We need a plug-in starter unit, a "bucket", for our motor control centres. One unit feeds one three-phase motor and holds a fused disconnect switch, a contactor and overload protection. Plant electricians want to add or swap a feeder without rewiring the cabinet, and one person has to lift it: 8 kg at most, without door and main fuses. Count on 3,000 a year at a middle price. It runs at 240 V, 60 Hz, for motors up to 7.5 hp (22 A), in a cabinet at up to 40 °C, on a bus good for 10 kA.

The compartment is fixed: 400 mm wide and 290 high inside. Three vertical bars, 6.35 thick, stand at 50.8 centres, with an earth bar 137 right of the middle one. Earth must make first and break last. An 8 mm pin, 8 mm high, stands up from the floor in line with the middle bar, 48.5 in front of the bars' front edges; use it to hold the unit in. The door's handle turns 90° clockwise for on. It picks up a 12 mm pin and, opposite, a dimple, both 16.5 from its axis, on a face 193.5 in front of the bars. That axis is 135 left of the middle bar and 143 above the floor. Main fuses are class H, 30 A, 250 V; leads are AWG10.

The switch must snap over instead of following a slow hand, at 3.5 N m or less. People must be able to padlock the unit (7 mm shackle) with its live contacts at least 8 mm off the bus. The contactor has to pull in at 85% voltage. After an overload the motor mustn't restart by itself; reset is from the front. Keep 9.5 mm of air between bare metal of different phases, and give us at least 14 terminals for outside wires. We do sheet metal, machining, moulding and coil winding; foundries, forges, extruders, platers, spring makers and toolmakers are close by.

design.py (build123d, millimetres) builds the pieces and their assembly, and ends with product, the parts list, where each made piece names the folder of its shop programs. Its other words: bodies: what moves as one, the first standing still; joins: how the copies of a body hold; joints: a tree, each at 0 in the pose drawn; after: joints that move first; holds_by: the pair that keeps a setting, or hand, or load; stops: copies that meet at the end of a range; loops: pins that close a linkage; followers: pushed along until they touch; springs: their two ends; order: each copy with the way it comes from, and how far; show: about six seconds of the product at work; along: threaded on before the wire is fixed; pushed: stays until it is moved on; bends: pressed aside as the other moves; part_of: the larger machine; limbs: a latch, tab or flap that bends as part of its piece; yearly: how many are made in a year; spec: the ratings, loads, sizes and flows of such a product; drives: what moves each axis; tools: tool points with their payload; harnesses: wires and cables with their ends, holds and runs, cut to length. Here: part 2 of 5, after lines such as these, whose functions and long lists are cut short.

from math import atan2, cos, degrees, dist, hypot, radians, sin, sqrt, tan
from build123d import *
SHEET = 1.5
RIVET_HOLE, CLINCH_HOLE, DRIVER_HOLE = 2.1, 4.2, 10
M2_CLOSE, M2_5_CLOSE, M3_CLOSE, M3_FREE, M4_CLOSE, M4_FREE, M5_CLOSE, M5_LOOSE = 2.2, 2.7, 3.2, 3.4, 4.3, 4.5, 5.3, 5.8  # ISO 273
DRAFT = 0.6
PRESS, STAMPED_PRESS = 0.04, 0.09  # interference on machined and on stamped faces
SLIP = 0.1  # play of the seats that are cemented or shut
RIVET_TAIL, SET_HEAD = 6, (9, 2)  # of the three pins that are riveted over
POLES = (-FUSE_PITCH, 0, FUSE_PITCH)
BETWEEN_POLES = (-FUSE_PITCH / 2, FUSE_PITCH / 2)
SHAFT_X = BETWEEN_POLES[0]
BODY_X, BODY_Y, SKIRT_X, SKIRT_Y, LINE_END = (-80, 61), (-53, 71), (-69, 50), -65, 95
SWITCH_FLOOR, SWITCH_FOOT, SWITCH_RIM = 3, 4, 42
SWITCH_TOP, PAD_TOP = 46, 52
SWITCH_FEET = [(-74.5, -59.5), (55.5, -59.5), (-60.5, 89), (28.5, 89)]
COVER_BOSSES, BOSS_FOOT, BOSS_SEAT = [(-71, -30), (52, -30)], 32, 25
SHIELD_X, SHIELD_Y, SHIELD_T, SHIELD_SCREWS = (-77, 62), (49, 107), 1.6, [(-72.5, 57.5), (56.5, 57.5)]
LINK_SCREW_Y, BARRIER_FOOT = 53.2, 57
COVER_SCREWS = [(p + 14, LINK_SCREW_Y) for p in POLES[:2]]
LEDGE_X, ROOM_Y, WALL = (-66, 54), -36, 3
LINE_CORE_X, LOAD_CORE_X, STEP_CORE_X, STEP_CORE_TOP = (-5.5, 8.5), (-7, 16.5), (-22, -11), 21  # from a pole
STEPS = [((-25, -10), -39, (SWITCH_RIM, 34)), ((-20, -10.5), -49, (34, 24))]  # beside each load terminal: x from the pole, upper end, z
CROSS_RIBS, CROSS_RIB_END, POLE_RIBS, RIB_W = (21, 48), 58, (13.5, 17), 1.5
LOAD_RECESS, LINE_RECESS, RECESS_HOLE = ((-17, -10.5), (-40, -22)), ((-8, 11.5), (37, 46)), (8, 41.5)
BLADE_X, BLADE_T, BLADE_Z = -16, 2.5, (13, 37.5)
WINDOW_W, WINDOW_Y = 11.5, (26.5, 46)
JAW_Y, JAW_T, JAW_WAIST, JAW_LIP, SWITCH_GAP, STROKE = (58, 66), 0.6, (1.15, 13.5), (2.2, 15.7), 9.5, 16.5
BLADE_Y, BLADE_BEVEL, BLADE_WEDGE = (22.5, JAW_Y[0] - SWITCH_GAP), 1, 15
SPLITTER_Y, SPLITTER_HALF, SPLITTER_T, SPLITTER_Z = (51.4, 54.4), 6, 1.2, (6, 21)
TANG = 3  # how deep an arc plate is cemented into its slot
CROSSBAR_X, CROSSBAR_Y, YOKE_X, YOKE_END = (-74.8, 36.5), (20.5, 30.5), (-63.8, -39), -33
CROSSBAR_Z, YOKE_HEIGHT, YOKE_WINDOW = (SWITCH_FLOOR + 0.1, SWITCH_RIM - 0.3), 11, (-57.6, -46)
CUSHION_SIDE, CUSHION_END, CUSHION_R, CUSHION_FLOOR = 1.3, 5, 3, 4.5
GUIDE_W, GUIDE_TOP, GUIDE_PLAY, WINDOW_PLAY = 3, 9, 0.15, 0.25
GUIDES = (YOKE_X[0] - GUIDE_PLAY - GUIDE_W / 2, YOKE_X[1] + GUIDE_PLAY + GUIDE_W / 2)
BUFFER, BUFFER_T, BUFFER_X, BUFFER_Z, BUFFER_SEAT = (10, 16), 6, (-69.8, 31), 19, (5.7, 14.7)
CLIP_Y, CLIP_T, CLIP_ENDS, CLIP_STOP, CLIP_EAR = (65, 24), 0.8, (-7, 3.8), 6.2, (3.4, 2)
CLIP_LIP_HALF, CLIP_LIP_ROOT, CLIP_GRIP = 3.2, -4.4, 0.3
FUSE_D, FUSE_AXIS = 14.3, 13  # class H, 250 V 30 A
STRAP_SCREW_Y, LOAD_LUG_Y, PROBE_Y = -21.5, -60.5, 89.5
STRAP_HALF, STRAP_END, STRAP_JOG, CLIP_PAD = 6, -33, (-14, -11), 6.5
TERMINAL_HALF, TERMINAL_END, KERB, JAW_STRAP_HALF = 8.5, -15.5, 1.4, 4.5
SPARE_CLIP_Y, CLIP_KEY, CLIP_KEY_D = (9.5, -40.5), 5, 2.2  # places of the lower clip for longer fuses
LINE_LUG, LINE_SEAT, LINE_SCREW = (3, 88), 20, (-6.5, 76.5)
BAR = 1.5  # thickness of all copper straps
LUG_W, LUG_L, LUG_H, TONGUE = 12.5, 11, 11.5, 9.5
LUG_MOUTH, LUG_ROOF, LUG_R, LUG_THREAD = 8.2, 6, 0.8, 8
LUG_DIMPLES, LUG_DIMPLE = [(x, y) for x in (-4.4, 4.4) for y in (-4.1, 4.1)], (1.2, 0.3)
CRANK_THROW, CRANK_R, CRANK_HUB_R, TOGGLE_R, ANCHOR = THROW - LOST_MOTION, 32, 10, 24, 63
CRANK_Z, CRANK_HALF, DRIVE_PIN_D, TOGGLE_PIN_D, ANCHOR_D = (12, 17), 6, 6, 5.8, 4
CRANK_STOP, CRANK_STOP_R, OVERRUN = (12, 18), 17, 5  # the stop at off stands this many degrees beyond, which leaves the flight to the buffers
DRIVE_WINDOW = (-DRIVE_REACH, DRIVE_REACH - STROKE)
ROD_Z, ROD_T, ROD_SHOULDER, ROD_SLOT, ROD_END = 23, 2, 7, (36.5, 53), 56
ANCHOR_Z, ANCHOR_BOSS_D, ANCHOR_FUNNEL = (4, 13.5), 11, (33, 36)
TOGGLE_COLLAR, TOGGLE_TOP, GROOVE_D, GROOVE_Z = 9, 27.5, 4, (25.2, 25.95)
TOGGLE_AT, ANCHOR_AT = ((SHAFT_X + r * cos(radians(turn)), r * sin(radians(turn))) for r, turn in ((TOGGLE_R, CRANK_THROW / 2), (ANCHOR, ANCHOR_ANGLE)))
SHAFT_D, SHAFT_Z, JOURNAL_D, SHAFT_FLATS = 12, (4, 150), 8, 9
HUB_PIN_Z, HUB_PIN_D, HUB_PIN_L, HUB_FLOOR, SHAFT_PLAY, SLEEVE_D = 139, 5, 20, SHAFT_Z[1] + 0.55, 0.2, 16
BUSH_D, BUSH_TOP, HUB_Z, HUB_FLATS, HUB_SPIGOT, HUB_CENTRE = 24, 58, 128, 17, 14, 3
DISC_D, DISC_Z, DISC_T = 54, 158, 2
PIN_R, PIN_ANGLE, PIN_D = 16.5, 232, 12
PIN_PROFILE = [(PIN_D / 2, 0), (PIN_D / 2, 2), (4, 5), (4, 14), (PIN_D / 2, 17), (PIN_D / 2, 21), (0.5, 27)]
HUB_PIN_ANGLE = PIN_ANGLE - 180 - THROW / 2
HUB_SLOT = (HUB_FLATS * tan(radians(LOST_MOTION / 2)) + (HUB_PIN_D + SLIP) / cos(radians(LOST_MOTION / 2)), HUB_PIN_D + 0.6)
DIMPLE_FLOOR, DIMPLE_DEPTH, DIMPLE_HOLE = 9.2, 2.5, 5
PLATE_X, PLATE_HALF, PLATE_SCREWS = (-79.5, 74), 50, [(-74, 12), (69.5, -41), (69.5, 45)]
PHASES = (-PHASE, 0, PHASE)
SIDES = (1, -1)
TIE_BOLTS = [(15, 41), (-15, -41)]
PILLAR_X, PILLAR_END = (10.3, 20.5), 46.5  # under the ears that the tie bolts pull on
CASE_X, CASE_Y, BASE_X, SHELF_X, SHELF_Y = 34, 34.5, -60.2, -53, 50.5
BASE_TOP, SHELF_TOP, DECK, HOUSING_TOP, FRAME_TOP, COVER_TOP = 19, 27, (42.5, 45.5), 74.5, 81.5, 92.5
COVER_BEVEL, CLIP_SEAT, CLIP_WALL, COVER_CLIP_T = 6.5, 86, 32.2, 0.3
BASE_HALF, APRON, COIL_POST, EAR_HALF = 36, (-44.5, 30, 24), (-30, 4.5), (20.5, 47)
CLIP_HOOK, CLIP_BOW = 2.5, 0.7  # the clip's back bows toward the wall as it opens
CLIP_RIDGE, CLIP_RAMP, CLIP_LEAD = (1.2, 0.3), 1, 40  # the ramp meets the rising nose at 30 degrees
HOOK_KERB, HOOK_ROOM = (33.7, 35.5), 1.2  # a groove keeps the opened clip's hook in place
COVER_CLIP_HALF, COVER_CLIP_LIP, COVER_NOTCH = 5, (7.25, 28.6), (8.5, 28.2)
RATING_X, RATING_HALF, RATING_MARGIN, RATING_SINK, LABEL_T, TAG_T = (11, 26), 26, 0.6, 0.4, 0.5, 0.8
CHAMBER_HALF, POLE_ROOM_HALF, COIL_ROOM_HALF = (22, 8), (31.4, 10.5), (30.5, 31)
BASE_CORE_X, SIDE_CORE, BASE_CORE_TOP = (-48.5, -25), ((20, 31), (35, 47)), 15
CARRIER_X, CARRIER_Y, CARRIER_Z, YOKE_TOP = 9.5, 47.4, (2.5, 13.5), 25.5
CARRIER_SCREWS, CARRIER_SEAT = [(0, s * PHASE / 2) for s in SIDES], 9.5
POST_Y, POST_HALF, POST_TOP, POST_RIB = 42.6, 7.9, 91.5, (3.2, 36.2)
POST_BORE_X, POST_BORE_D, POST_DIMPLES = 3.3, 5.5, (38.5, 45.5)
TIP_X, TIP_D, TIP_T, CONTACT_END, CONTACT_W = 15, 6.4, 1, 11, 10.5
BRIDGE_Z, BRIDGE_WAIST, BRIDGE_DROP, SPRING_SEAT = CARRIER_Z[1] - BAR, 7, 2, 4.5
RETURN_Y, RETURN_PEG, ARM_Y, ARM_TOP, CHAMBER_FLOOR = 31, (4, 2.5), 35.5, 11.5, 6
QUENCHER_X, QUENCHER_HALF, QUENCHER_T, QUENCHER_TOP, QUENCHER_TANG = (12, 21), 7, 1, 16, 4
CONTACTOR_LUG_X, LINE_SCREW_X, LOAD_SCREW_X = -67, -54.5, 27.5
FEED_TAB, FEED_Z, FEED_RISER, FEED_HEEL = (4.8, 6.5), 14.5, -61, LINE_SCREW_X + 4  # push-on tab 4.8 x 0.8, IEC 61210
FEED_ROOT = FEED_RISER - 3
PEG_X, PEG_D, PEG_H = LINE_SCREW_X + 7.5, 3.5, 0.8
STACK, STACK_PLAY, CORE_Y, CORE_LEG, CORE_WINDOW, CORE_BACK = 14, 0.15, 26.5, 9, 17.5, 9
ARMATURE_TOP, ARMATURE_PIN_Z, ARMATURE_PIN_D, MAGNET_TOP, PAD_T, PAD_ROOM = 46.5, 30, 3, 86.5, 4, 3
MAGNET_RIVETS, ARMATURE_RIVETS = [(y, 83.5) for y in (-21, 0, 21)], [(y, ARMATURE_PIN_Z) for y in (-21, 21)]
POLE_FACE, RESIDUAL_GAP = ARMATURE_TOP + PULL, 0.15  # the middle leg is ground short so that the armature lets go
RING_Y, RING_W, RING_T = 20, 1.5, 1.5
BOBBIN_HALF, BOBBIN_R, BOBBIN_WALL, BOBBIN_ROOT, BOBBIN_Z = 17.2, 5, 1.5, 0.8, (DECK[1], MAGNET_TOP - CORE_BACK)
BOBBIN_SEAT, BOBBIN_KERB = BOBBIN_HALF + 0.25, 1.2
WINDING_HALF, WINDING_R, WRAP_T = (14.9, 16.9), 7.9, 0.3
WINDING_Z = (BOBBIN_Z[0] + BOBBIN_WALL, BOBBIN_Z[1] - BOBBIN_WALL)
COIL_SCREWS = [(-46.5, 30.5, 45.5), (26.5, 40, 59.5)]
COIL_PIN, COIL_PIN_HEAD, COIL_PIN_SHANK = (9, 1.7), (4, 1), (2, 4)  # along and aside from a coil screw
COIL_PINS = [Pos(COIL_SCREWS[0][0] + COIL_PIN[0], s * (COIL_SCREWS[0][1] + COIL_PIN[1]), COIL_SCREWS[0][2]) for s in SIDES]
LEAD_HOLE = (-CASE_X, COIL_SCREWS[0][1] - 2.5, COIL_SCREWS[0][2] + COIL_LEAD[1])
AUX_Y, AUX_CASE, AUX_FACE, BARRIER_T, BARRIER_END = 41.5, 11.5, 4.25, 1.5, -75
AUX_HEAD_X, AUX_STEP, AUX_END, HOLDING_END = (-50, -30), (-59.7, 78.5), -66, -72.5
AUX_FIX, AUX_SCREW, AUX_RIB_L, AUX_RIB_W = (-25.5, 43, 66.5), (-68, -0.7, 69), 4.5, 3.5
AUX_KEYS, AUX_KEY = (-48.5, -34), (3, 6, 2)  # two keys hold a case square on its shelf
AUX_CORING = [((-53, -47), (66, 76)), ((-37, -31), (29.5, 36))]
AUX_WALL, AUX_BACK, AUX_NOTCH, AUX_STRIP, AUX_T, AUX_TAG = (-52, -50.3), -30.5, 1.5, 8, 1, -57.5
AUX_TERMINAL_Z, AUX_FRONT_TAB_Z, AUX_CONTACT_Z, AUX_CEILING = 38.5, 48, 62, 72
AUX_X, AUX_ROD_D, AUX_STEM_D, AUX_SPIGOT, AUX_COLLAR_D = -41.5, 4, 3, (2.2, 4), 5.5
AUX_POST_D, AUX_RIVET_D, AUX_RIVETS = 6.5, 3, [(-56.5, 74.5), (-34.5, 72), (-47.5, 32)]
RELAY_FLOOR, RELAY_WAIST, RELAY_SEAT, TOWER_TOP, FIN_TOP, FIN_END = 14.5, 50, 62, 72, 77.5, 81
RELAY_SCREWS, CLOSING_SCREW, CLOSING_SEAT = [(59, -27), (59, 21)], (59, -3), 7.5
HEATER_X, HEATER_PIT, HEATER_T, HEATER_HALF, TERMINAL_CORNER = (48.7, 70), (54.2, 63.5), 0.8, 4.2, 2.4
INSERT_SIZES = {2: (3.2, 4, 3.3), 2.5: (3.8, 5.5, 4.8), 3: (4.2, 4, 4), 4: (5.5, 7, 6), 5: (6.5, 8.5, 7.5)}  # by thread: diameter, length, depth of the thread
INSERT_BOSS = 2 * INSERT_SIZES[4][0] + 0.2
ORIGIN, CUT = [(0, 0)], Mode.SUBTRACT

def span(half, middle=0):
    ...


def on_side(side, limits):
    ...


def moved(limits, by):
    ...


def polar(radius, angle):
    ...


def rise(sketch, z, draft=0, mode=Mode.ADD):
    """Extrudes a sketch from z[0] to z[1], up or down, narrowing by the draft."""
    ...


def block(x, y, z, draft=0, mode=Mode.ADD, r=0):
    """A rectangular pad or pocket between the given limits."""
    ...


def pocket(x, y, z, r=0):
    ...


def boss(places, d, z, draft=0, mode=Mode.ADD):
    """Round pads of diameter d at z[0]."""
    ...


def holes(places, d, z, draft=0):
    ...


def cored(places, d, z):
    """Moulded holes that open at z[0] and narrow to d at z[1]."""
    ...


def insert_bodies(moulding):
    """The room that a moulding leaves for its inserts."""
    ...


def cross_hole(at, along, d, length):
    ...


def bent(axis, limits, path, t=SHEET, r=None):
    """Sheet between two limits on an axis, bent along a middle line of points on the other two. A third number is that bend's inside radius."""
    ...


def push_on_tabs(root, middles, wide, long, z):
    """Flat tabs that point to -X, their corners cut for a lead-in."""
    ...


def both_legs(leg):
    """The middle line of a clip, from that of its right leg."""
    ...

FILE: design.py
# Switch

def make_switch_base():
    rim, floor, on_stop = SWITCH_RIM, SWITCH_FLOOR, CROSSBAR_Y[1] + STROKE
    lean = (rim - floor) * tan(radians(DRAFT))
    with BuildPart() as part:
        block(BODY_X, BODY_Y, (0, rim), DRAFT)
        block(SKIRT_X, (SKIRT_Y, 0), (0, rim), DRAFT)
        block(BODY_X, (SKIRT_Y, LINE_END), (0, SWITCH_FOOT), DRAFT)
        block(LEDGE_X, (BODY_Y[1] - 1, LINE_LUG[1] - LUG_L / 2 - 0.3), (SWITCH_FOOT, LINE_SEAT), DRAFT)
        for x in BETWEEN_POLES:  # barriers between the line lugs
            block(span(1.5, x), (BODY_Y[1] - 2, LINE_END - 1), (SWITCH_FOOT, rim), DRAFT)
            block(span(1.1, x), (BODY_Y[1] + 0.2, LINE_END - 1.4), (rim, PAD_TOP + 1), DRAFT)
        # Mechanism room, arc chambers and coring
        pocket((BODY_X[0] + WALL, BODY_X[1] - WALL), (ROOM_Y, on_stop + lean), (rim, floor))
        for p in POLES:
            pocket(span(7.5, p + BLADE_X), (on_stop - 1, JAW_Y[1] + 1.5), (rim, floor))
            pocket(span(5.1, p + BLADE_X), (JAW_Y[1], BODY_Y[1]), (rim, floor))
            pocket(span(4.95, p + BLADE_X), (JAW_Y[1], BODY_Y[1] + 2), (rim, LINE_SEAT - 2))
            pocket(moved(LINE_CORE_X, p), (on_stop + 3.5, BODY_Y[1] - WALL), (rim, floor))
            pocket([min(x, SKIRT_X[1] - WALL) for x in moved(LOAD_CORE_X, p)], (SKIRT_Y + WALL, ROOM_Y - WALL), (rim, floor))
            pocket(moved(STEP_CORE_X, p), (SKIRT_Y + WALL, ROOM_Y - WALL - 1), (0, STEP_CORE_TOP))
            for x, end, z in STEPS:
                pocket(moved(x, p), (SKIRT_Y - 1, end), z)
        for x in GUIDES:
            block(span(GUIDE_W / 2, x), (YOKE_END - 3, on_stop + 1), (floor, GUIDE_TOP), DRAFT)
        for x, side, s in zip(BUFFER_X, BODY_X, SIDES):  # cross walls that seat the buffers
            block((side + s, x + s * (BUFFER[0] / 2 + 0.5)), BUFFER_SEAT, (floor, BUFFER_Z + BUFFER[1] / 2 + 1), DRAFT)
        boss([(SHAFT_X, 0)], 16, (floor, CRANK_Z[0] - 0.2), DRAFT)
        with BuildSketch() as stop:  # they take the hand's torque; at on, the short swing past centre leaves the crank under 0.1 J
            face = (CRANK_Z[0] - floor) * tan(radians(DRAFT)) - CRANK_HALF
            with Locations(*[Pos(X=SHAFT_X) * Rot(Z=turn) * Pos(s * CRANK_STOP_R, face) for s, turn in zip(SIDES, (-CRANK_THROW / 2, CRANK_THROW / 2 + OVERRUN))]):
                Rectangle(*CRANK_STOP, align=(Align.CENTER, Align.MAX))
        rise(stop.sketch, (floor, CRANK_Z[1]), DRAFT)
        cored([(SHAFT_X, 0)], JOURNAL_D + SHAFT_PLAY, (CRANK_Z[0], floor))
        for p in POLES:  # seats of the arc splitters
            block(span(8, p + BLADE_X), (BLADE_Y[1], JAW_Y[0] - 1), (floor, SPLITTER_Z[0] + TANG), DRAFT)
            for y in SPLITTER_Y:
                block(span(SPLITTER_HALF + SLIP / 2, p + BLADE_X), span((SPLITTER_T + SLIP) / 2, y), (SPLITTER_Z[0], SPLITTER_Z[0] + TANG), mode=CUT)
        boss([ANCHOR_AT], ANCHOR_BOSS_D, (floor, ANCHOR_Z[1]), DRAFT)
        cored([ANCHOR_AT], ANCHOR_D + SLIP, ANCHOR_Z[::-1])
        for x, y in COVER_BOSSES:
            block(span(7, x), span(7, y), (floor, BOSS_FOOT), DRAFT)
        holes(COVER_BOSSES, 9, (0, BOSS_SEAT), DRAFT)
        cored(COVER_BOSSES, M4_FREE, (BOSS_FOOT, BOSS_SEAT))
        cored(SWITCH_FEET, M4_FREE, (SWITCH_FOOT, 0))
        add(insert_bodies("Switch base"), mode=CUT)
    return part.part


def make_switch_cover():
    rim, top, (step_x, step_end, _) = SWITCH_RIM, SWITCH_TOP, STEPS[0]
    seat = (LOAD_LUG_Y + LUG_L / 2 + 2.5, TERMINAL_END + 0.5)
    with BuildPart() as part:
        block(BODY_X, BODY_Y, (rim, top), DRAFT)
        block(SKIRT_X, (SKIRT_Y, 0), (rim, top), DRAFT)
        for y in CROSS_RIBS:
            block((SKIRT_X[0], CROSS_RIB_END), span(RIB_W / 2, y), (top, top + 1))
        for p in POLES:
            block(span(TERMINAL_HALF + KERB, p), seat, (top, PAD_TOP + 1), DRAFT)
            block(span(TERMINAL_HALF + SLIP, p), seat, (PAD_TOP, PAD_TOP + 1), mode=CUT)  # its kerbs take the torque of the lug's screw
            block(span(STRAP_HALF, p), (TERMINAL_END - 0.5, CLIP_Y[1] + STRAP_HALF), (top, PAD_TOP), DRAFT)
            block(span(STRAP_HALF, p), (JAW_Y[0] + 1, BODY_Y[1] - 0.2), (top, PAD_TOP), DRAFT)
            pocket(span(WINDOW_W / 2, p + BLADE_X), WINDOW_Y, (top, rim))
            pocket(span(5, p + BLADE_X), (JAW_Y[0] - 0.5, JAW_Y[1] + 0.5), (top, rim))
            pocket(moved(step_x, p), (SKIRT_Y - 1, step_end), (top, rim))
            block(moved(LOAD_RECESS[0], p), LOAD_RECESS[1], (top - 2, top), mode=CUT)
        for p in POLES[:2]:
            for x in moved(POLE_RIBS, p):
                block(span(RIB_W / 2, x), (SKIRT_Y + 0.5, CROSS_RIBS[1]), (top, top + 2))
            block(moved(LINE_RECESS[0], p), LINE_RECESS[1], (top - 1.5, top), mode=CUT)
            holes([(p + RECESS_HOLE[0], RECESS_HOLE[1])], 5, (top - 2.5, top))
        for x in BETWEEN_POLES:
            block(span(1.1, x), (BARRIER_FOOT, BODY_Y[1] - 0.1), (top, PAD_TOP + 1), DRAFT)
        boss([(SHAFT_X, 0)], BUSH_D, (top, BUSH_TOP), DRAFT)
        boss([(SHAFT_X, 0)], 18.5, (rim, CRANK_Z[1] + 0.3), DRAFT)
        holes([(SHAFT_X, 0)], SHAFT_D + SHAFT_PLAY, (CRANK_Z[1], BUSH_TOP))
        boss(SHIELD_SCREWS, INSERT_BOSS, (rim, PAD_TOP - SHIELD_T), DRAFT)
        cored(SHIELD_SCREWS, INSERT_SIZES[4][0], (rim, PAD_TOP - SHIELD_T - INSERT_SIZES[4][1]))
        cored(COVER_SCREWS, M4_FREE, (top, rim))
        boss(COVER_BOSSES, INSERT_BOSS, (rim, BOSS_FOOT), DRAFT)
        boss([ANCHOR_AT], ANCHOR_BOSS_D, (rim, ANCHOR_FUNNEL[0]), DRAFT)  # its funnel finds the anchor pin
        cored([ANCHOR_AT], ANCHOR_D + SLIP, (ANCHOR_FUNNEL[0], rim + 2.3))
        holes([ANCHOR_AT], ANCHOR_BOSS_D - 3.5, ANCHOR_FUNNEL, 30)
        add(insert_bodies("Switch cover"), mode=CUT)
    return part.part


def guide_notches():
    """Where the crossbar passes over its guides"""
    with BuildPart() as part:
        for x, s in zip(GUIDES, SIDES):
            block(span(GUIDE_W / 2 + 2 * GUIDE_PLAY, x - s * GUIDE_PLAY), (CROSSBAR_Y[0] - 1, CROSSBAR_Y[1] + 1), (CROSSBAR_Z[0], GUIDE_TOP + 0.5), DRAFT)
    return part.part


def cushion_outline():
    (left, right), (low, high) = YOKE_WINDOW, DRIVE_WINDOW
    return (left - CUSHION_SIDE, right + CUSHION_SIDE), (low - CUSHION_END, high + CUSHION_END), (YOKE_HEIGHT, CUSHION_FLOOR)


def make_drive_cushion():
    """Lines the crossbar's window, 90 Shore A. It takes the crank pin's blow of 0.18 J over about 1 mm, with 0.4 kN"""
    with BuildPart() as part:
        block(*cushion_outline(), DRAFT, r=CUSHION_R)
        pocket(YOKE_WINDOW, DRIVE_WINDOW, (YOKE_HEIGHT, CUSHION_FLOOR), r=2)
    return part.part


def make_crossbar():
    """Moulded round the three blades. The crank pin has half its travel free in the window, and at off holds the bar against its buffers."""
    (low, top), blade = CROSSBAR_Z, make_moving_contact()
    with BuildPart() as part:
        block(CROSSBAR_X, CROSSBAR_Y, (low, top), DRAFT)
        add(guide_notches(), mode=CUT)
        cored([TOGGLE_AT], 2 * (CRANK_HALF + 4.5), (top, low))  # room for the toggle as the buffers give
        block(YOKE_X, (YOKE_END, CROSSBAR_Y[0] + 1), (low, YOKE_HEIGHT), DRAFT)
        pocket(*cushion_outline(), r=CUSHION_R)
        with Locations(*[(p + BLADE_X, 0) for p in POLES]):
            add(blade, mode=CUT)
    return part.part


def make_buffer():
    """Two of them stop the crossbar as the switch flies open; the crank has its own stop in the base"""
    with BuildPart() as part:
        block(*(span(side / 2) for side in BUFFER), (0, BUFFER_T))
    return part.part


def make_moving_contact():
    """A forked knife that joins the two pairs of jaws of a pole. The crossbar keys into its two holes, and covers its tail toward the crank."""
    (tail, nose), middle, half = BLADE_Y, sum(BLADE_Z) / 2, BLADE_T / 2
    with BuildPart() as part:
        with BuildSketch() as plan:
            Polygon(*both_legs([(half, tail), (half, nose - BLADE_BEVEL / tan(radians(BLADE_WEDGE))), (half - BLADE_BEVEL, nose)]), align=None)
        rise(plan.sketch, BLADE_Z)
        with BuildSketch(Plane.YZ):
            with Locations((nose, middle)):
                SlotOverall(18, 7)
            with Locations(*[(tail + 4.5, z) for z in span(5.5, middle)]):
                Circle(1.5)
        extrude(amount=BLADE_T, both=True, mode=CUT)
    return part.part


def make_switch_jaw():
    """One of a pair; the blade bends each 0.3 aside, against about 6 N"""
    with BuildPart() as part:
        bent("y", span((JAW_Y[1] - JAW_Y[0]) / 2), [(0.1, JAW_T / 2), (4.2, JAW_T / 2), JAW_WAIST, JAW_LIP], JAW_T, 2 * JAW_T)
    return part.part


def make_arc_splitter():
    """The blade passes in its notch; the steel draws the arc down into the vee and splits it"""
    low, top = SPLITTER_Z
    with BuildPart() as part:
        with BuildSketch(Plane.XZ) as plate:
            Polygon(*both_legs([(SPLITTER_HALF, low), (SPLITTER_HALF, top), (2.8, top), (2.8, BLADE_Z[0])]), (0, BLADE_Z[0] - 3), align=None)
            fillet(plate.vertices(), 0.6)
        extrude(amount=SPLITTER_T / 2, both=True)
    return part.part


def make_line_strap():
    riser, level, shoulder = BODY_Y[1] - 1.5, (LINE_SEAT, LINE_SEAT + BAR), LINE_LUG[1] - LUG_L / 2
    low, high = SWITCH_FLOOR + BAR / 2, LINE_SEAT + BAR / 2
    with BuildPart() as part:
        bent("x", span(JAW_STRAP_HALF, BLADE_X), [(JAW_Y[0], low), (riser, low), (riser, high), (shoulder, high)])
        block((BLADE_X, LINE_LUG[0] + TONGUE / 2), (riser + 3, shoulder), level)
        block(span(TONGUE / 2, LINE_LUG[0]), span(LUG_L / 2, LINE_LUG[1]), level)
        holes([LINE_SCREW], M4_CLOSE, level)
    return part.part


def clip_notch(clip_y, side):
    """The seat of a fuse clip's lip in the strap under it."""
    block(span(CLIP_LIP_HALF + SLIP), moved(on_side(side, (CLIP_LIP_ROOT, 2 * CLIP_LIP_ROOT)), clip_y), (PAD_TOP, PAD_TOP + BAR), mode=CUT)


def make_clip_link():
    """Joins the upper jaws, which hang from its foot, to the upper fuse clip."""
    low, high, riser = SWITCH_TOP + BAR / 2, PAD_TOP + BAR / 2, -8.5
    with BuildPart() as part:
        bent("y", (JAW_Y[0], CLIP_Y[0] + CLIP_PAD), [(BLADE_X - JAW_STRAP_HALF, low), (riser, low), (riser, high), (STRAP_HALF, high)])
        block(span(JAW_STRAP_HALF, BLADE_X), (LINK_SCREW_Y - 4, JAW_Y[0]), (SWITCH_TOP, SWITCH_TOP + BAR))
        holes([(BLADE_X, LINK_SCREW_Y)], M3_FREE, (SWITCH_TOP, PAD_TOP))
        holes([(0, CLIP_Y[0])], M4_CLOSE, (PAD_TOP, PAD_TOP + BAR))
        clip_notch(CLIP_Y[0], 1)
    return part.part


def make_load_strap():
    low, high, z = PAD_TOP + BAR / 2, PAD_TOP + 1.5 * BAR, (PAD_TOP, PAD_TOP + 2 * BAR)
    with BuildPart() as part:
        bent("x", span(STRAP_HALF), [(STRAP_END, high), (STRAP_JOG[0], high), (STRAP_JOG[1], low), (CLIP_Y[1] + CLIP_PAD, low)])
        holes([(0, CLIP_Y[1]), (0, SPARE_CLIP_Y[0]), (0, STRAP_SCREW_Y)], M4_CLOSE, z)
        holes([(0, SPARE_CLIP_Y[0] - CLIP_KEY)], CLIP_KEY_D, z)
        clip_notch(CLIP_Y[1], -1)
    return part.part


def make_load_terminal():
    z = (PAD_TOP, PAD_TOP + BAR)
    with BuildPart() as part:
        block(span(TERMINAL_HALF), (LOAD_LUG_Y + LUG_L / 2, TERMINAL_END), z, r=1)
        block(span(TONGUE / 2), span(LUG_L / 2, LOAD_LUG_Y), z)
        holes([(0, STRAP_SCREW_Y), (0, SPARE_CLIP_Y[1])], M4_CLOSE, z)
        holes([(0, SPARE_CLIP_Y[1] - CLIP_KEY)], CLIP_KEY_D, z)
    return part.part


def make_fuse_clip():
    """For the 14.3 cap of a class H fuse, 250 V 30 A, which spreads each leg against 15 to 18 N.
    Two ears, bent beyond the cap's rim, are the end stop; the lip sits in a notch of the strap and keeps the clip from turning."""
    t, (reach, ear), root = CLIP_T, CLIP_EAR, CLIP_LIP_ROOT + CLIP_T / 2
    bow, stop, lip = FUSE_D / 2 - CLIP_GRIP + t / 2, CLIP_STOP + t / 2, CLIP_LIP_ROOT - 3.5 * t
    leg = [(7.8, t / 2), (4.5, 7), (bow, FUSE_AXIS - 2.8, 4), (bow, FUSE_AXIS + 2.2, 4), (5.9, 17.9), (8.6, 22.5)]
    with BuildPart() as part:
        bent("y", CLIP_ENDS, both_legs(leg), t, 2 * t)
        for s in SIDES:
            bent("z", span(ear / 2, FUSE_AXIS), [(s * bow, 0), (s * bow, stop), (s * reach, stop)], t, 2 * t)
        block(span(CLIP_LIP_HALF + 1), (CLIP_ENDS[0], root), (0, t), mode=CUT)
        bent("x", span(CLIP_LIP_HALF), [(root, t / 2), (lip, t / 2), (lip, -4.5 * t)], t, 3 * t)
        holes(ORIGIN, M4_CLOSE, (0, t))
    return part.part


def make_lug():
    """A box lug, pressed onto a strap's tongue; the origin is under the tongue."""
    top = LUG_H - BAR
    with BuildPart() as part:
        block(span(LUG_W / 2), span(LUG_L / 2), (-BAR, top))
        fillet(part.edges().filter_by(Axis.Y), LUG_R)
        block(span((TONGUE - STAMPED_PRESS) / 2), span(LUG_L), (0, BAR), mode=CUT)
        block(span(LUG_MOUTH / 2), span(LUG_L), (BAR, LUG_ROOF), mode=CUT)
        holes(ORIGIN, LUG_THREAD, (LUG_ROOF, top))
        holes(LUG_DIMPLES, LUG_DIMPLE[0], (top, top - LUG_DIMPLE[1]), 59)
    return part.part


def make_line_shield():
    """Covers the line lugs and the links' screws. Its edges are routed, so that no char bridges the poles."""
    z = (PAD_TOP - SHIELD_T, PAD_TOP)
    with BuildPart() as part:
        block(SHIELD_X, SHIELD_Y, z, r=1)
        for p in POLES:
            block(span(10.5, p), (JAW_Y[0] - 1, CLIP_Y[0] + CLIP_PAD + 1), z, mode=CUT, r=1.2)
        for x in BETWEEN_POLES:
            block(span(1.5, x), (BARRIER_FOOT - 0.7, LINE_END), z, mode=CUT, r=1.2)
        holes([(p + LINE_LUG[0], PROBE_Y) for p in POLES], 5, z)  # for a test probe
        holes(SHIELD_SCREWS, M4_FREE, z)
    return part.part


def make_shaft():
    with BuildPart() as part:
        boss(ORIGIN, JOURNAL_D, (SHAFT_Z[0], CRANK_Z[0]))
        boss(ORIGIN, SHAFT_D, (CRANK_Z[0], SHAFT_Z[1]))
        chamfer(part.edges().group_by(Axis.Z)[0] + part.edges().group_by(Axis.Z)[-1], 0.5)
        for s in SIDES:
            block(span(SHAFT_D), (s * SHAFT_FLATS / 2, s * SHAFT_D), CRANK_Z, mode=CUT)
        cross_hole((0, 0, HUB_PIN_Z), (*polar(1, HUB_PIN_ANGLE), 0), HUB_PIN_D, HUB_FLATS)
    return part.part


def make_crank():
    """One arm drives the crossbar, the other loads the toggle spring"""
    with BuildPart() as part:
        with BuildSketch() as plan:
            SlotCenterPoint(((TOGGLE_R - CRANK_R) / 2, 0), (TOGGLE_R, 0), 2 * CRANK_HALF)
            Circle(CRANK_HUB_R)
        rise(plan.sketch, CRANK_Z)
        with BuildSketch() as seat:
            Circle((SHAFT_D - PRESS) / 2)
            Rectangle(SHAFT_D + 1, SHAFT_FLATS - PRESS, mode=Mode.INTERSECT)
        rise(seat.sketch, CRANK_Z, mode=CUT)
        holes([(-CRANK_R, 0)], DRIVE_PIN_D, CRANK_Z)
        holes([(TOGGLE_R, 0)], RIVET_TAIL + SLIP, CRANK_Z)
    return part.part


def make_toggle_pin():
    with BuildPart() as part:
        boss(ORIGIN, SET_HEAD[0], (CRANK_Z[0] - SET_HEAD[1], CRANK_Z[0]))
        fillet(part.edges().group_by(Axis.Z)[0], 1)
        boss(ORIGIN, RIVET_TAIL, CRANK_Z)
        boss(ORIGIN, TOGGLE_COLLAR, (CRANK_Z[1], ROD_Z))
        boss(ORIGIN, TOGGLE_PIN_D, (ROD_Z, GROOVE_Z[0]))
        boss(ORIGIN, GROOVE_D, GROOVE_Z)
        boss(ORIGIN, TOGGLE_PIN_D, (GROOVE_Z[1], TOGGLE_TOP))
        chamfer(part.edges().group_by(Axis.Z)[-1], 0.3)
    return part.part


def make_toggle_rod():
    """Guides the toggle spring; its slot runs on the anchor pin"""
    with BuildPart() as part:
        block((-5.5, ROD_SHOULDER), span(6.5), (0, ROD_T))
        fillet(part.edges().filter_by(Axis.Z).group_by(Axis.X)[0], 6)
        block((0, ROD_END), span(4.3), (0, ROD_T), r=4)
        block(ROD_SLOT, span(ANCHOR_D / 2 + 0.15), (0, ROD_T), mode=CUT, r=2)
        holes(ORIGIN, TOGGLE_PIN_D + 0.2, (0, ROD_T))
    return part.part


def make_shaft_sleeve():
    z = (BUSH_TOP + 0.5, HUB_Z)
    with BuildPart() as part:
        boss(ORIGIN, SLEEVE_D, z)
        holes(ORIGIN, SHAFT_D + SHAFT_PLAY, z)
    return part.part


def make_disc_hub():
    """The ends of its slot drive the shaft's cross pin. A wave washer in the bore keeps the disc where it is left."""
    with BuildPart() as part:
        with BuildSketch() as plan:
            RegularPolygon(HUB_FLATS / 2, 6, major_radius=False, rotation=30)
        rise(plan.sketch, (HUB_Z, DISC_Z))
        boss(ORIGIN, HUB_SPIGOT, (DISC_Z, DISC_Z + DISC_T + 0.3))
        chamfer(part.edges().group_by(Axis.Z)[-1], 0.3)
        with Locations(part.faces().sort_by(Axis.Z)[-1].center()):
            Cone(0, HUB_CENTRE / 2, HUB_CENTRE / 2 * tan(radians(30)), align=(Align.CENTER, Align.CENTER, Align.MAX), mode=CUT)
        holes(ORIGIN, SHAFT_D + SLIP, (HUB_Z, HUB_FLOOR))
        with BuildSketch(Plane.YZ):
            with Locations((0, HUB_PIN_Z)):
                SlotOverall(*HUB_SLOT)
        extrude(amount=HUB_FLATS, both=True, mode=CUT)
    return part.part


def make_crank_disc():
    """Takes the door's handle by its pin and a sunk, pierced dimple."""
    top, mouth, depth, dimple = DISC_Z + DISC_T, DIMPLE_FLOOR + 2 * DIMPLE_DEPTH, DIMPLE_DEPTH, [(PIN_R, 0)]
    with BuildPart() as part:
        boss(ORIGIN, DISC_D, (DISC_Z, top))
        boss(dimple, mouth, (DISC_Z, DISC_Z - depth), 45)
        holes(dimple, mouth, (top, top - depth), 45)
        holes(dimple, DIMPLE_HOLE, (DISC_Z - depth, top))
        holes(ORIGIN, HUB_SPIGOT + SLIP, (DISC_Z, top))
        holes([(-PIN_R, 0)], RIVET_TAIL + SLIP, (DISC_Z, top))
    return part.part


def make_handle_pin():
    with BuildPart() as part:
        with BuildSketch(Plane.XZ):
            Polygon((0, 0), *PIN_PROFILE, (0, PIN_PROFILE[-1][1]), align=None)
        revolve(axis=Axis.Z)
        boss(ORIGIN, RIVET_TAIL, (-DISC_T, 0))
        boss(ORIGIN, SET_HEAD[0], (-DISC_T - SET_HEAD[1], -DISC_T))
        fillet(part.edges().group_by(Axis.Z)[0], 1)
    return part.part


# Contactor

def make_starter_plate():
    z = (-SHEET, 0)
    with BuildPart() as part:
        block(PLATE_X, span(PLATE_HALF), z, r=2)
        holes(PLATE_SCREWS + RELAY_SCREWS + TIE_BOLTS, M4_FREE, z)
    return part.part


def make_contactor_base():
    top, floor = BASE_TOP, CARRIER_Z[0]
    with BuildPart() as part:
        block((BASE_X, CASE_X), span(BASE_HALF), (0, top), DRAFT)
        block((SHELF_X, CASE_X), span(SHELF_Y), (0, top), DRAFT)
        # The carrier's trench, arc chambers and coring
        pocket(span(CARRIER_X + 0.35), span(CARRIER_Y + 0.35), (top, floor))
        for s in SIDES:
            pocket((AUX_X - 5, 0), on_side(s, (ARM_Y - 0.7, CARRIER_Y + 0.35)), (top, floor))
            pocket(SIDE_CORE[0], on_side(s, SIDE_CORE[1]), (0, BASE_CORE_TOP))
        for p in PHASES:
            pocket(span(CHAMBER_HALF[0]), span(CHAMBER_HALF[1], p), (top, CHAMBER_FLOOR))
            block((BASE_X, FEED_HEEL + SLIP), span(CONTACT_W / 2 + SLIP, p), (top - TAG_T, top), mode=CUT)
            pocket(BASE_CORE_X, span(CHAMBER_HALF[1], p), (0, BASE_CORE_TOP))
            for x in span(QUENCHER_X[1]):
                block(span((QUENCHER_T + SLIP) / 2, x), span(QUENCHER_TANG + SLIP / 2, p), (CHAMBER_FLOOR - TANG, CHAMBER_FLOOR), mode=CUT)
        add(insert_bodies("Contactor base"), mode=CUT)
        cored(TIE_BOLTS, M4_FREE, (top, 0))
    return part.part


def contact_rooms():
    """The housing's hollow under the deck: the carrier's trench, a room for each pole and the grooves of its fixed contacts"""
    (half_x, half_y), inside = POLE_ROOM_HALF, CASE_Y - WALL
    with BuildPart() as part:
        block(span(CARRIER_X + 0.5), span(CARRIER_Y + 0.5), (BASE_TOP, DECK[0]), DRAFT)
        for p in PHASES:
            block(span(half_x), (max(p - half_y, -inside), min(p + half_y, inside)), (BASE_TOP, DECK[0]), DRAFT)
            block((BASE_X, CASE_X), span(CONTACT_W / 2 + 0.2, p), (BASE_TOP, BASE_TOP + BAR + 0.4))
            block((BASE_X, APRON[0] - 0.5), span(CONTACT_W / 2 + 0.2, p), (BASE_TOP, BASE_TOP + BAR + TAG_T + 0.4))
    return part.part


def make_coil_pin():
    """A copper rivet in each terminal post; its head keeps the terminal from turning."""
    with BuildPart() as part:
        boss(ORIGIN, COIL_PIN_HEAD[0], (0, COIL_PIN_HEAD[1]))
        fillet(part.edges().group_by(Axis.Z)[-1], 0.5)
        boss(ORIGIN, COIL_PIN_SHANK[0], (-COIL_PIN_SHANK[1], 0))
    return part.part

def housing_moulding():
    low, top = BASE_TOP, HOUSING_TOP
    (x1, y1, z1), (x2, y2, z2) = COIL_SCREWS
    key_w, key_l, key_h = AUX_KEY
    with BuildPart() as part:
        block(span(CASE_X), span(CASE_Y), (low, top), DRAFT)
        block((APRON[0], COIL_POST[0]), span(APRON[1]), (low, APRON[2]), DRAFT)  # apron over the line contacts
        block((PILLAR_X[1] - 1, x2 + 5), (CASE_Y - 2, y2 + 5), (low, z2), DRAFT)
        block((x2 + 4, CASE_X), (CASE_Y - 2, CASE_Y + 2.5), (low, top), DRAFT)  # rib between this coil terminal and the third load contact
        for s in SIDES:
            block((SHELF_X, CASE_X), (s * (CASE_Y - 2), s * SHELF_Y), (low, SHELF_TOP), DRAFT)
            block((x1 - COIL_POST[1], COIL_POST[0]), span(COIL_POST[1], s * y1), (low, z1), DRAFT)  # coil terminal posts
            block(on_side(s, PILLAR_X), on_side(s, (CASE_Y - 2, PILLAR_END)), (SHELF_TOP, top), DRAFT)
            block(span(COVER_CLIP_HALF + 2.5), on_side(s, (CASE_Y - 2, HOOK_KERB[1])), (DECK[0], top), DRAFT)
            pocket(span(COVER_CLIP_HALF + 0.5), on_side(s, (COIL_ROOM_HALF[1] - 1, HOOK_KERB[0])), (top, top - HOOK_ROOM))
            for x in AUX_KEYS:
                pocket(span(key_w / 2 + SLIP, x), span(key_l / 2 + SLIP, s * (AUX_Y - AUX_FACE + key_l / 2)), (SHELF_TOP, SHELF_TOP - key_h - 0.3))
        pocket(*map(span, COIL_ROOM_HALF), (top, DECK[1]), r=2)  # the coil's room
        add(contact_rooms(), mode=CUT)
        kerb = (DECK[1], DECK[1] + BOBBIN_KERB)
        block(span(BOBBIN_SEAT + KERB), span(BOBBIN_SEAT + KERB), kerb, r=BOBBIN_R + KERB)
        block(span(BOBBIN_SEAT), span(BOBBIN_SEAT), kerb, mode=CUT, r=BOBBIN_R)
        block(span(STACK / 2 + 0.4), span(CORE_Y + 0.4), (DECK[0], kerb[1]), mode=CUT)
        boss([(0, s * RETURN_Y) for s in SIDES], RETURN_PEG[0], (DECK[0], DECK[0] - RETURN_PEG[1]))
        add(insert_bodies("Contactor housing") + [place * make_coil_pin() for place in COIL_PINS], mode=CUT)
        cored([(AUX_FIX[0], s * AUX_FIX[1]) for s in SIDES], INSERT_SIZES[4][0], (low, SHELF_TOP - INSERT_SIZES[4][1]))
        cored([(x1, -y1)], 4, (z1, z1 - 9))  # the spare post has no insert
        cored([(AUX_X, s * AUX_Y) for s in SIDES], 4.6, (SHELF_TOP, low))
        cored(TIE_BOLTS, 4.6, (top, low))
        pocket(span(4.4, x2), (29, CASE_Y + 1), (top, z2))
    return part.part


def make_contactor_housing():
    with BuildPart() as part:
        add(housing_moulding())
        cross_hole(LEAD_HOLE, (1, 0, 0), 3, 10)
    return part.part


def make_magnet_frame():
    """With the cover off and its leads unsoldered, the coil lifts out through the window. The ears take the tie bolts and guide the yoke's posts."""
    z = (HOUSING_TOP, FRAME_TOP)
    with BuildPart() as part:
        block(span(CASE_X), span(CASE_Y), z, DRAFT)
        block(*map(span, EAR_HALF), z, DRAFT, r=1.5)
        pocket(span(BOBBIN_SEAT), span(BOBBIN_SEAT), z[::-1], r=BOBBIN_R)
        for s in SIDES:
            pocket(span(STACK / 2 + STACK_PLAY + RING_W + 0.4), on_side(s, (CORE_LEG, CORE_Y + RING_W + 0.4)), z[::-1])
            pocket(span(7.8), on_side(s, (CLIP_WALL, EAR_HALF[1] + 1)), z[::-1])
        with BuildSketch() as nuts:
            with Locations(*TIE_BOLTS):
                RegularPolygon(3.6, 6, major_radius=False, rotation=30)
        rise(nuts.sketch, (FRAME_TOP, FRAME_TOP - 3), DRAFT, CUT)
        cored(TIE_BOLTS, M4_FREE, z[::-1])
    return part.part


def make_contactor_cover():
    """Its slots pass the lips of the opened clips."""
    slot, crest = COVER_CLIP_LIP[0] + 1, CLIP_SEAT + CLIP_RIDGE[1]
    foot = crest - CLIP_RAMP * tan(radians(CLIP_LEAD))
    with BuildPart() as part:
        block(span(CASE_X), span(CASE_Y), (FRAME_TOP, COVER_TOP), DRAFT)
        chamfer(part.edges().group_by(Axis.Z)[-1], COVER_BEVEL)
        pocket(span(27), span(CORE_Y + 0.3), (FRAME_TOP, MAGNET_TOP + PAD_ROOM))
        pocket((RATING_X[0] - RATING_MARGIN, RATING_X[1] + RATING_MARGIN), span(RATING_HALF + RATING_MARGIN), (COVER_TOP, COVER_TOP - RATING_SINK), r=1)
        for s in SIDES:
            pocket(span(COVER_NOTCH[0]), on_side(s, (COVER_NOTCH[1], BASE_HALF)), (COVER_TOP, CLIP_SEAT))
            block(span(COVER_CLIP_HALF), on_side(s, (CLIP_WALL - CLIP_RIDGE[0], CLIP_WALL)), (CLIP_SEAT, crest))
            pocket(span(slot), on_side(s, (CLIP_WALL, BASE_HALF)), (foot, FRAME_TOP))
        with BuildSketch(Plane.YZ):
            Polygon((CLIP_WALL - CLIP_RAMP, crest), (CLIP_WALL, foot), (BASE_HALF, foot), (BASE_HALF, crest), align=None)
            mirror(about=Plane.YZ)
        extrude(amount=slot, both=True, mode=CUT)
    return part.part


def make_cover_clip():
    """Hooks under the magnet frame and snaps over the cover's ridge; it presses with about 18 N. The lip is for a finger."""
    t, (lip_half, lip), wall, seat, hook = COVER_CLIP_T, COVER_CLIP_LIP, CLIP_WALL + CLIP_BOW + COVER_CLIP_T / 2, CLIP_SEAT, HOUSING_TOP
    with BuildPart() as part:
        bent("x", span(COVER_CLIP_HALF), [(lip, seat + 2.3), (lip, seat - 1.15), (wall, seat + 2), (wall, hook - 1.6), (wall - CLIP_HOOK, hook - 0.1)], t, 4 * t)
        bent("x", span(lip_half), [(lip, seat + 2.3), (lip, COVER_TOP - 2), (lip + 1.5, COVER_TOP - 0.5)], t, 4 * t)
    return part.part


def make_rating_plate():
    with BuildPart() as part:
        block(RATING_X, span(RATING_HALF), (0, LABEL_T), r=1.5)
    return part.part


def make_contact_carrier():
    """A comb for the three bridges, with an arm to each auxiliary contact"""
    low, top = CARRIER_Z
    with BuildPart() as part:
        block(span(CARRIER_X), span(CARRIER_Y), CARRIER_Z, DRAFT)
        for s in SIDES:
            block((AUX_X - 4, 0), on_side(s, (ARM_Y, CARRIER_Y)), (low, ARM_TOP), DRAFT)
        cored(CARRIER_SCREWS, 6, (low, CARRIER_SEAT))
        cored(CARRIER_SCREWS, M3_CLOSE, (top, CARRIER_SEAT))
        for p in PHASES:
            pocket(span(CARRIER_X + 1), span(BRIDGE_WAIST / 2 + 0.2, p), (top, BRIDGE_Z - BRIDGE_DROP))
            holes([(0, p)], 6.5, (top, SPRING_SEAT), DRAFT)
        cored(TIE_BOLTS[1:], 5, (top, low))
    return part.part


def yoke_moulding():
    """Closes the carrier and holds the armature; its two posts show the contactor's state and work it by hand."""
    low = CARRIER_Z[1]
    with BuildPart() as part:
        block(span(CARRIER_X), span(CARRIER_Y), (YOKE_TOP, low), DRAFT)
        for s in SIDES:
            block((s * (STACK / 2 + STACK_PLAY), s * CARRIER_X), span(7), (YOKE_TOP, YOKE_TOP + CORE_BACK), DRAFT)
            block(span(POST_HALF), span(CARRIER_Y - POST_Y, s * POST_Y), (YOKE_TOP, POST_TOP), DRAFT, r=2)
            block(span(POST_RIB[0]), on_side(s, (POST_RIB[1], POST_Y)), (YOKE_TOP, POST_TOP), DRAFT)
            holes([(x, s * POST_Y) for x in span(POST_BORE_X)], POST_BORE_D, (POST_TOP, POST_TOP - 14), DRAFT)
            pocket(span(POST_BORE_X), span(0.9, s * POST_Y), (POST_TOP, POST_TOP - 4))
            holes([(0, s * y) for y in POST_DIMPLES], 1.8, (POST_TOP, POST_TOP - 0.5), 45)
            boss([(0, s * RETURN_Y)], RETURN_PEG[0], (YOKE_TOP, YOKE_TOP + RETURN_PEG[1]))
        cored(CARRIER_SCREWS, 2.35, (low, low + 10))
    return part.part


def make_armature_yoke():
    with BuildPart() as part:
        add(yoke_moulding())
        cross_hole((0, 0, ARMATURE_PIN_Z), (1, 0, 0), ARMATURE_PIN_D + SLIP, 2 * CARRIER_X)
    return part.part


def make_contact_bridge():
    with BuildPart() as part:
        block(span(TIP_X), span(BRIDGE_WAIST / 2), (0, BAR))
        for s in SIDES:
            block((s * (CARRIER_X + 0.15), s * (TIP_X + 4)), span(4.75), (0, BAR), r=0.8)
    return part.part


def make_contact_tip():
    with BuildPart() as part:
        boss(ORIGIN, TIP_D, (0, TIP_T))
    return part.part


def make_arc_quencher():
    """A steel horseshoe round one break of a bridge, which draws the arc off the tips"""
    mouth, back = QUENCHER_X
    with BuildPart() as part:
        bent("y", (CHAMBER_FLOOR, QUENCHER_TOP), both_legs([(QUENCHER_HALF, -back), (QUENCHER_HALF, -mouth)]), QUENCHER_T)
        block(span(QUENCHER_TANG), span(TANG, CHAMBER_FLOOR), span(QUENCHER_T / 2, -back), r=0.5)
    return part.part


def make_line_contact():
    z = (BASE_TOP, BASE_TOP + BAR)
    with BuildPart() as part:
        block((CONTACTOR_LUG_X + LUG_L / 2, -CONTACT_END), span(CONTACT_W / 2), z)
        block(span(LUG_L / 2, CONTACTOR_LUG_X), span(TONGUE / 2), z)
        holes([(LINE_SCREW_X, 0)], M4_CLOSE, z)
        boss([(PEG_X, 0)], PEG_D, (z[1], z[1] + PEG_H))  # half-sheared; keeps the pressure plate from turning
        holes([(PEG_X, 0)], PEG_D, (z[0], z[0] + PEG_H))
    return part.part


def make_feed_tab():
    """Clamped under a line contact, outside the motor current's path. A control feed pushes on behind the lug"""
    (wide, long), high, z = FEED_TAB, BASE_TOP - TAG_T / 2, span(TAG_T / 2, FEED_Z)
    with BuildPart() as part:
        bent("y", span(CONTACT_W / 2), [(FEED_ROOT, FEED_Z), (FEED_RISER, FEED_Z), (FEED_RISER, high), (FEED_HEEL, high)], TAG_T)
        push_on_tabs(FEED_ROOT, [0], wide, long, z)
        holes([(LINE_SCREW_X, 0)], M4_CLOSE, span(TAG_T / 2, high))
    return part.part


def make_load_contact():
    """Rises between contactor and relay, and ends as the first heater terminal."""
    low, high, riser = BASE_TOP + BAR / 2, RELAY_SEAT + BAR / 2, CASE_X + 1.4
    with BuildPart() as part:
        bent("y", span(CONTACT_W / 2), [(CONTACT_END, low), (riser, low), (riser, high), (HEATER_PIT[0], high)])
        chamfer(part.edges().filter_by(Axis.Z).group_by(Axis.X)[-1], TERMINAL_CORNER)
        holes([(LOAD_SCREW_X, 0), (HEATER_X[0], 0)], M4_CLOSE, (BASE_TOP, TOWER_TOP))
    return part.part


def make_pressure_plate():
    with BuildPart() as part:
        block((-4.4, PEG_X - PEG_D / 2 - LINE_SCREW_X - SLIP), span(4.9), (0, TAG_T), r=0.8)
        holes(ORIGIN, M4_CLOSE, (0, TAG_T))
    return part.part


def e_core(back, face, rivets):
    """A riveted stack of E laminations, from its back to its pole faces."""
    block(span(STACK / 2), span(CORE_Y), (back, face))
    root = back + (CORE_BACK if face > back else -CORE_BACK)
    for s in SIDES:
        block(span(STACK), (s * CORE_LEG, s * CORE_WINDOW), (root, face), mode=CUT)
    for y, z in rivets:
        cross_hole((0, y, z), (1, 0, 0), RIVET_HOLE, STACK)


def make_magnet_core():
    with BuildPart() as part:
        e_core(MAGNET_TOP, POLE_FACE, MAGNET_RIVETS)
        block(span(STACK), span(CORE_LEG), (POLE_FACE, POLE_FACE + RESIDUAL_GAP), mode=CUT)
        for s in SIDES:
            block(span(STACK), (s * RING_Y, s * (RING_Y + RING_W)), (POLE_FACE, POLE_FACE + RING_T + 0.5), mode=CUT)
    return part.part


def make_armature():
    with BuildPart() as part:
        e_core(YOKE_TOP, ARMATURE_TOP, ARMATURE_RIVETS)
        cross_hole((0, 0, ARMATURE_PIN_Z), (1, 0, 0), ARMATURE_PIN_D, STACK)
    return part.part


def make_shading_ring():
    with BuildPart() as part:
        block(span(STACK / 2 + STACK_PLAY + RING_W), (RING_Y, CORE_Y + RING_W), (0, RING_T), r=1)
        block(span(STACK / 2 + STACK_PLAY), (RING_Y + RING_W + STAMPED_PRESS / 2, CORE_Y - STAMPED_PRESS / 2), (0, RING_T), mode=CUT)
    return part.part


def make_bobbin():
    """Stands on the deck and carries the magnet. The flanges thin toward the two slides of the mould"""
    z, rim = BOBBIN_Z, BOBBIN_WALL - BOBBIN_HALF * tan(radians(DRAFT))
    with BuildPart() as part:
        with BuildSketch(Plane.XZ):
            for end, s in zip(z, SIDES):
                Polygon(*[*both_legs([(BOBBIN_HALF, end), (BOBBIN_HALF, end + s * rim)]), (0, end + s * BOBBIN_WALL)][::s], align=None)
        extrude(amount=BOBBIN_HALF, both=True)
        fillet(part.edges().filter_by(Axis.Z), BOBBIN_R)
        block(span(STACK / 2 + BOBBIN_WALL), span(CORE_LEG + BOBBIN_WALL), z, r=1.5)
        fillet(part.edges().filter_by(lambda edge: all(hypot(end.X, end.Y) < STACK for end in edge.vertices())), BOBBIN_ROOT)
        for end in z:
            pocket(span(STACK / 2 + 0.35), span(CORE_LEG + 0.35), (end, sum(z) / 2), r=0.6)
    return part.part


def make_winding():
    """The room that the coil's turns fill"""
    z = WINDING_Z
    with BuildPart() as part:
        block(*map(span, WINDING_HALF), z, r=WINDING_R)
        block(span(STACK / 2 + BOBBIN_WALL), span(CORE_LEG + BOBBIN_WALL), z, mode=CUT, r=1.5)
        chamfer([edge for end in part.faces().filter_by(Plane.XY) for edge in end.inner_wires()[0].edges()], BOBBIN_ROOT)
    return part.part


def make_coil_wrap():
    """Glass cloth tape between the outer turns and the magnet's legs"""
    z = WINDING_Z
    with BuildPart() as part:
        block(*map(span, moved(WINDING_HALF, WRAP_T)), z, r=WINDING_R + WRAP_T)
        block(*map(span, WINDING_HALF), z, mode=CUT, r=WINDING_R)
    return part.part


def make_magnet_pad():
    with BuildPart() as part:
        block(span(STACK / 2), span(10), (0, PAD_T))
    return part.part


def make_coil_terminal():
    with BuildPart() as part:
        block((-4, COIL_PIN[0]), span(4), (0, TAG_T), r=1)
        block(*((at - COIL_PIN_HEAD[0] / 2 - SLIP, at + 2 * COIL_PIN_HEAD[0]) for at in COIL_PIN), (0, TAG_T), mode=CUT, r=1)
        holes(ORIGIN, M3_CLOSE, (0, TAG_T))
    return part.part


# Auxiliary contacts: the upper one is spare, and the lower, its mirror image, holds the coil on. Each is closed by a clear barrier.
# Cases and barrier are drawn lying, with the starter's Z as their Y.

def aux_outline(end):
    (left, right), (step_x, step_z), seat = AUX_HEAD_X, AUX_STEP, AUX_CONTACT_Z + TAG_T
    with BuildSketch() as plan:
        Polygon((AUX_WALL[0], SHELF_TOP), (AUX_FIX[0] + 4, SHELF_TOP), (AUX_FIX[0] + 4, AUX_FIX[2]), (right, AUX_FIX[2]), (right, FRAME_TOP), (left, FRAME_TOP),
                (left, step_z), AUX_STEP, (step_x, AUX_SCREW[2]), (end, AUX_SCREW[2]), (end, seat), (AUX_WALL[0], seat), align=None)
    return plan.sketch


def aux_rooms(post_x, post_d):
    """Contact room, slots, grooves and coring"""
    face, floor = AUX_FACE, -AUX_STRIP / 2
    with BuildPart() as part:
        block((AUX_WALL[1], AUX_BACK + SLIP), (AUX_TERMINAL_Z - SLIP, AUX_CONTACT_Z + TAG_T + SLIP), (face, floor), DRAFT)
        block(span(3.3, AUX_X), (AUX_CONTACT_Z, AUX_CEILING + SLIP / 2), (face, floor), DRAFT)
        block((AUX_STEP[0], AUX_HEAD_X[0]), (AUX_STEP[1], FRAME_TOP + 1), (face, face - (AUX_CASE - AUX_RIB_W) / 2), DRAFT)  # leaves the rib mid-way across
        for x, y in AUX_CORING:
            block(x, y, (face, floor), DRAFT, r=1)
        for low in (AUX_TERMINAL_Z, AUX_CONTACT_Z):
            block((AUX_WALL[0] - 0.2, AUX_WALL[1] + 1), (low - SLIP, low + TAG_T + SLIP), (face, floor + AUX_NOTCH), DRAFT)
        for x, y, d, aside in ((AUX_FIX[0], (SHELF_TOP - 1, AUX_FIX[2] + 1), M4_FREE, AUX_FIX[1] - AUX_Y),
                               (post_x, (AUX_CONTACT_Z, AUX_SCREW[2] + 1), post_d + SLIP, -AUX_SCREW[1]),
                               (AUX_X, (SHELF_TOP - 1, AUX_TERMINAL_Z + 1), AUX_ROD_D + 0.3, 0),
                               (AUX_X, (AUX_CEILING - 1, FRAME_TOP - 1.5), AUX_STEM_D + 0.3, 0)):
            block(span((d + SLIP) / 2, x), y, (face, -d / 2 - aside), DRAFT)
        boss(AUX_RIVETS, AUX_RIVET_D + SLIP + 2 * AUX_CASE * tan(radians(DRAFT)), (face, face - AUX_CASE), DRAFT)
    return part.part
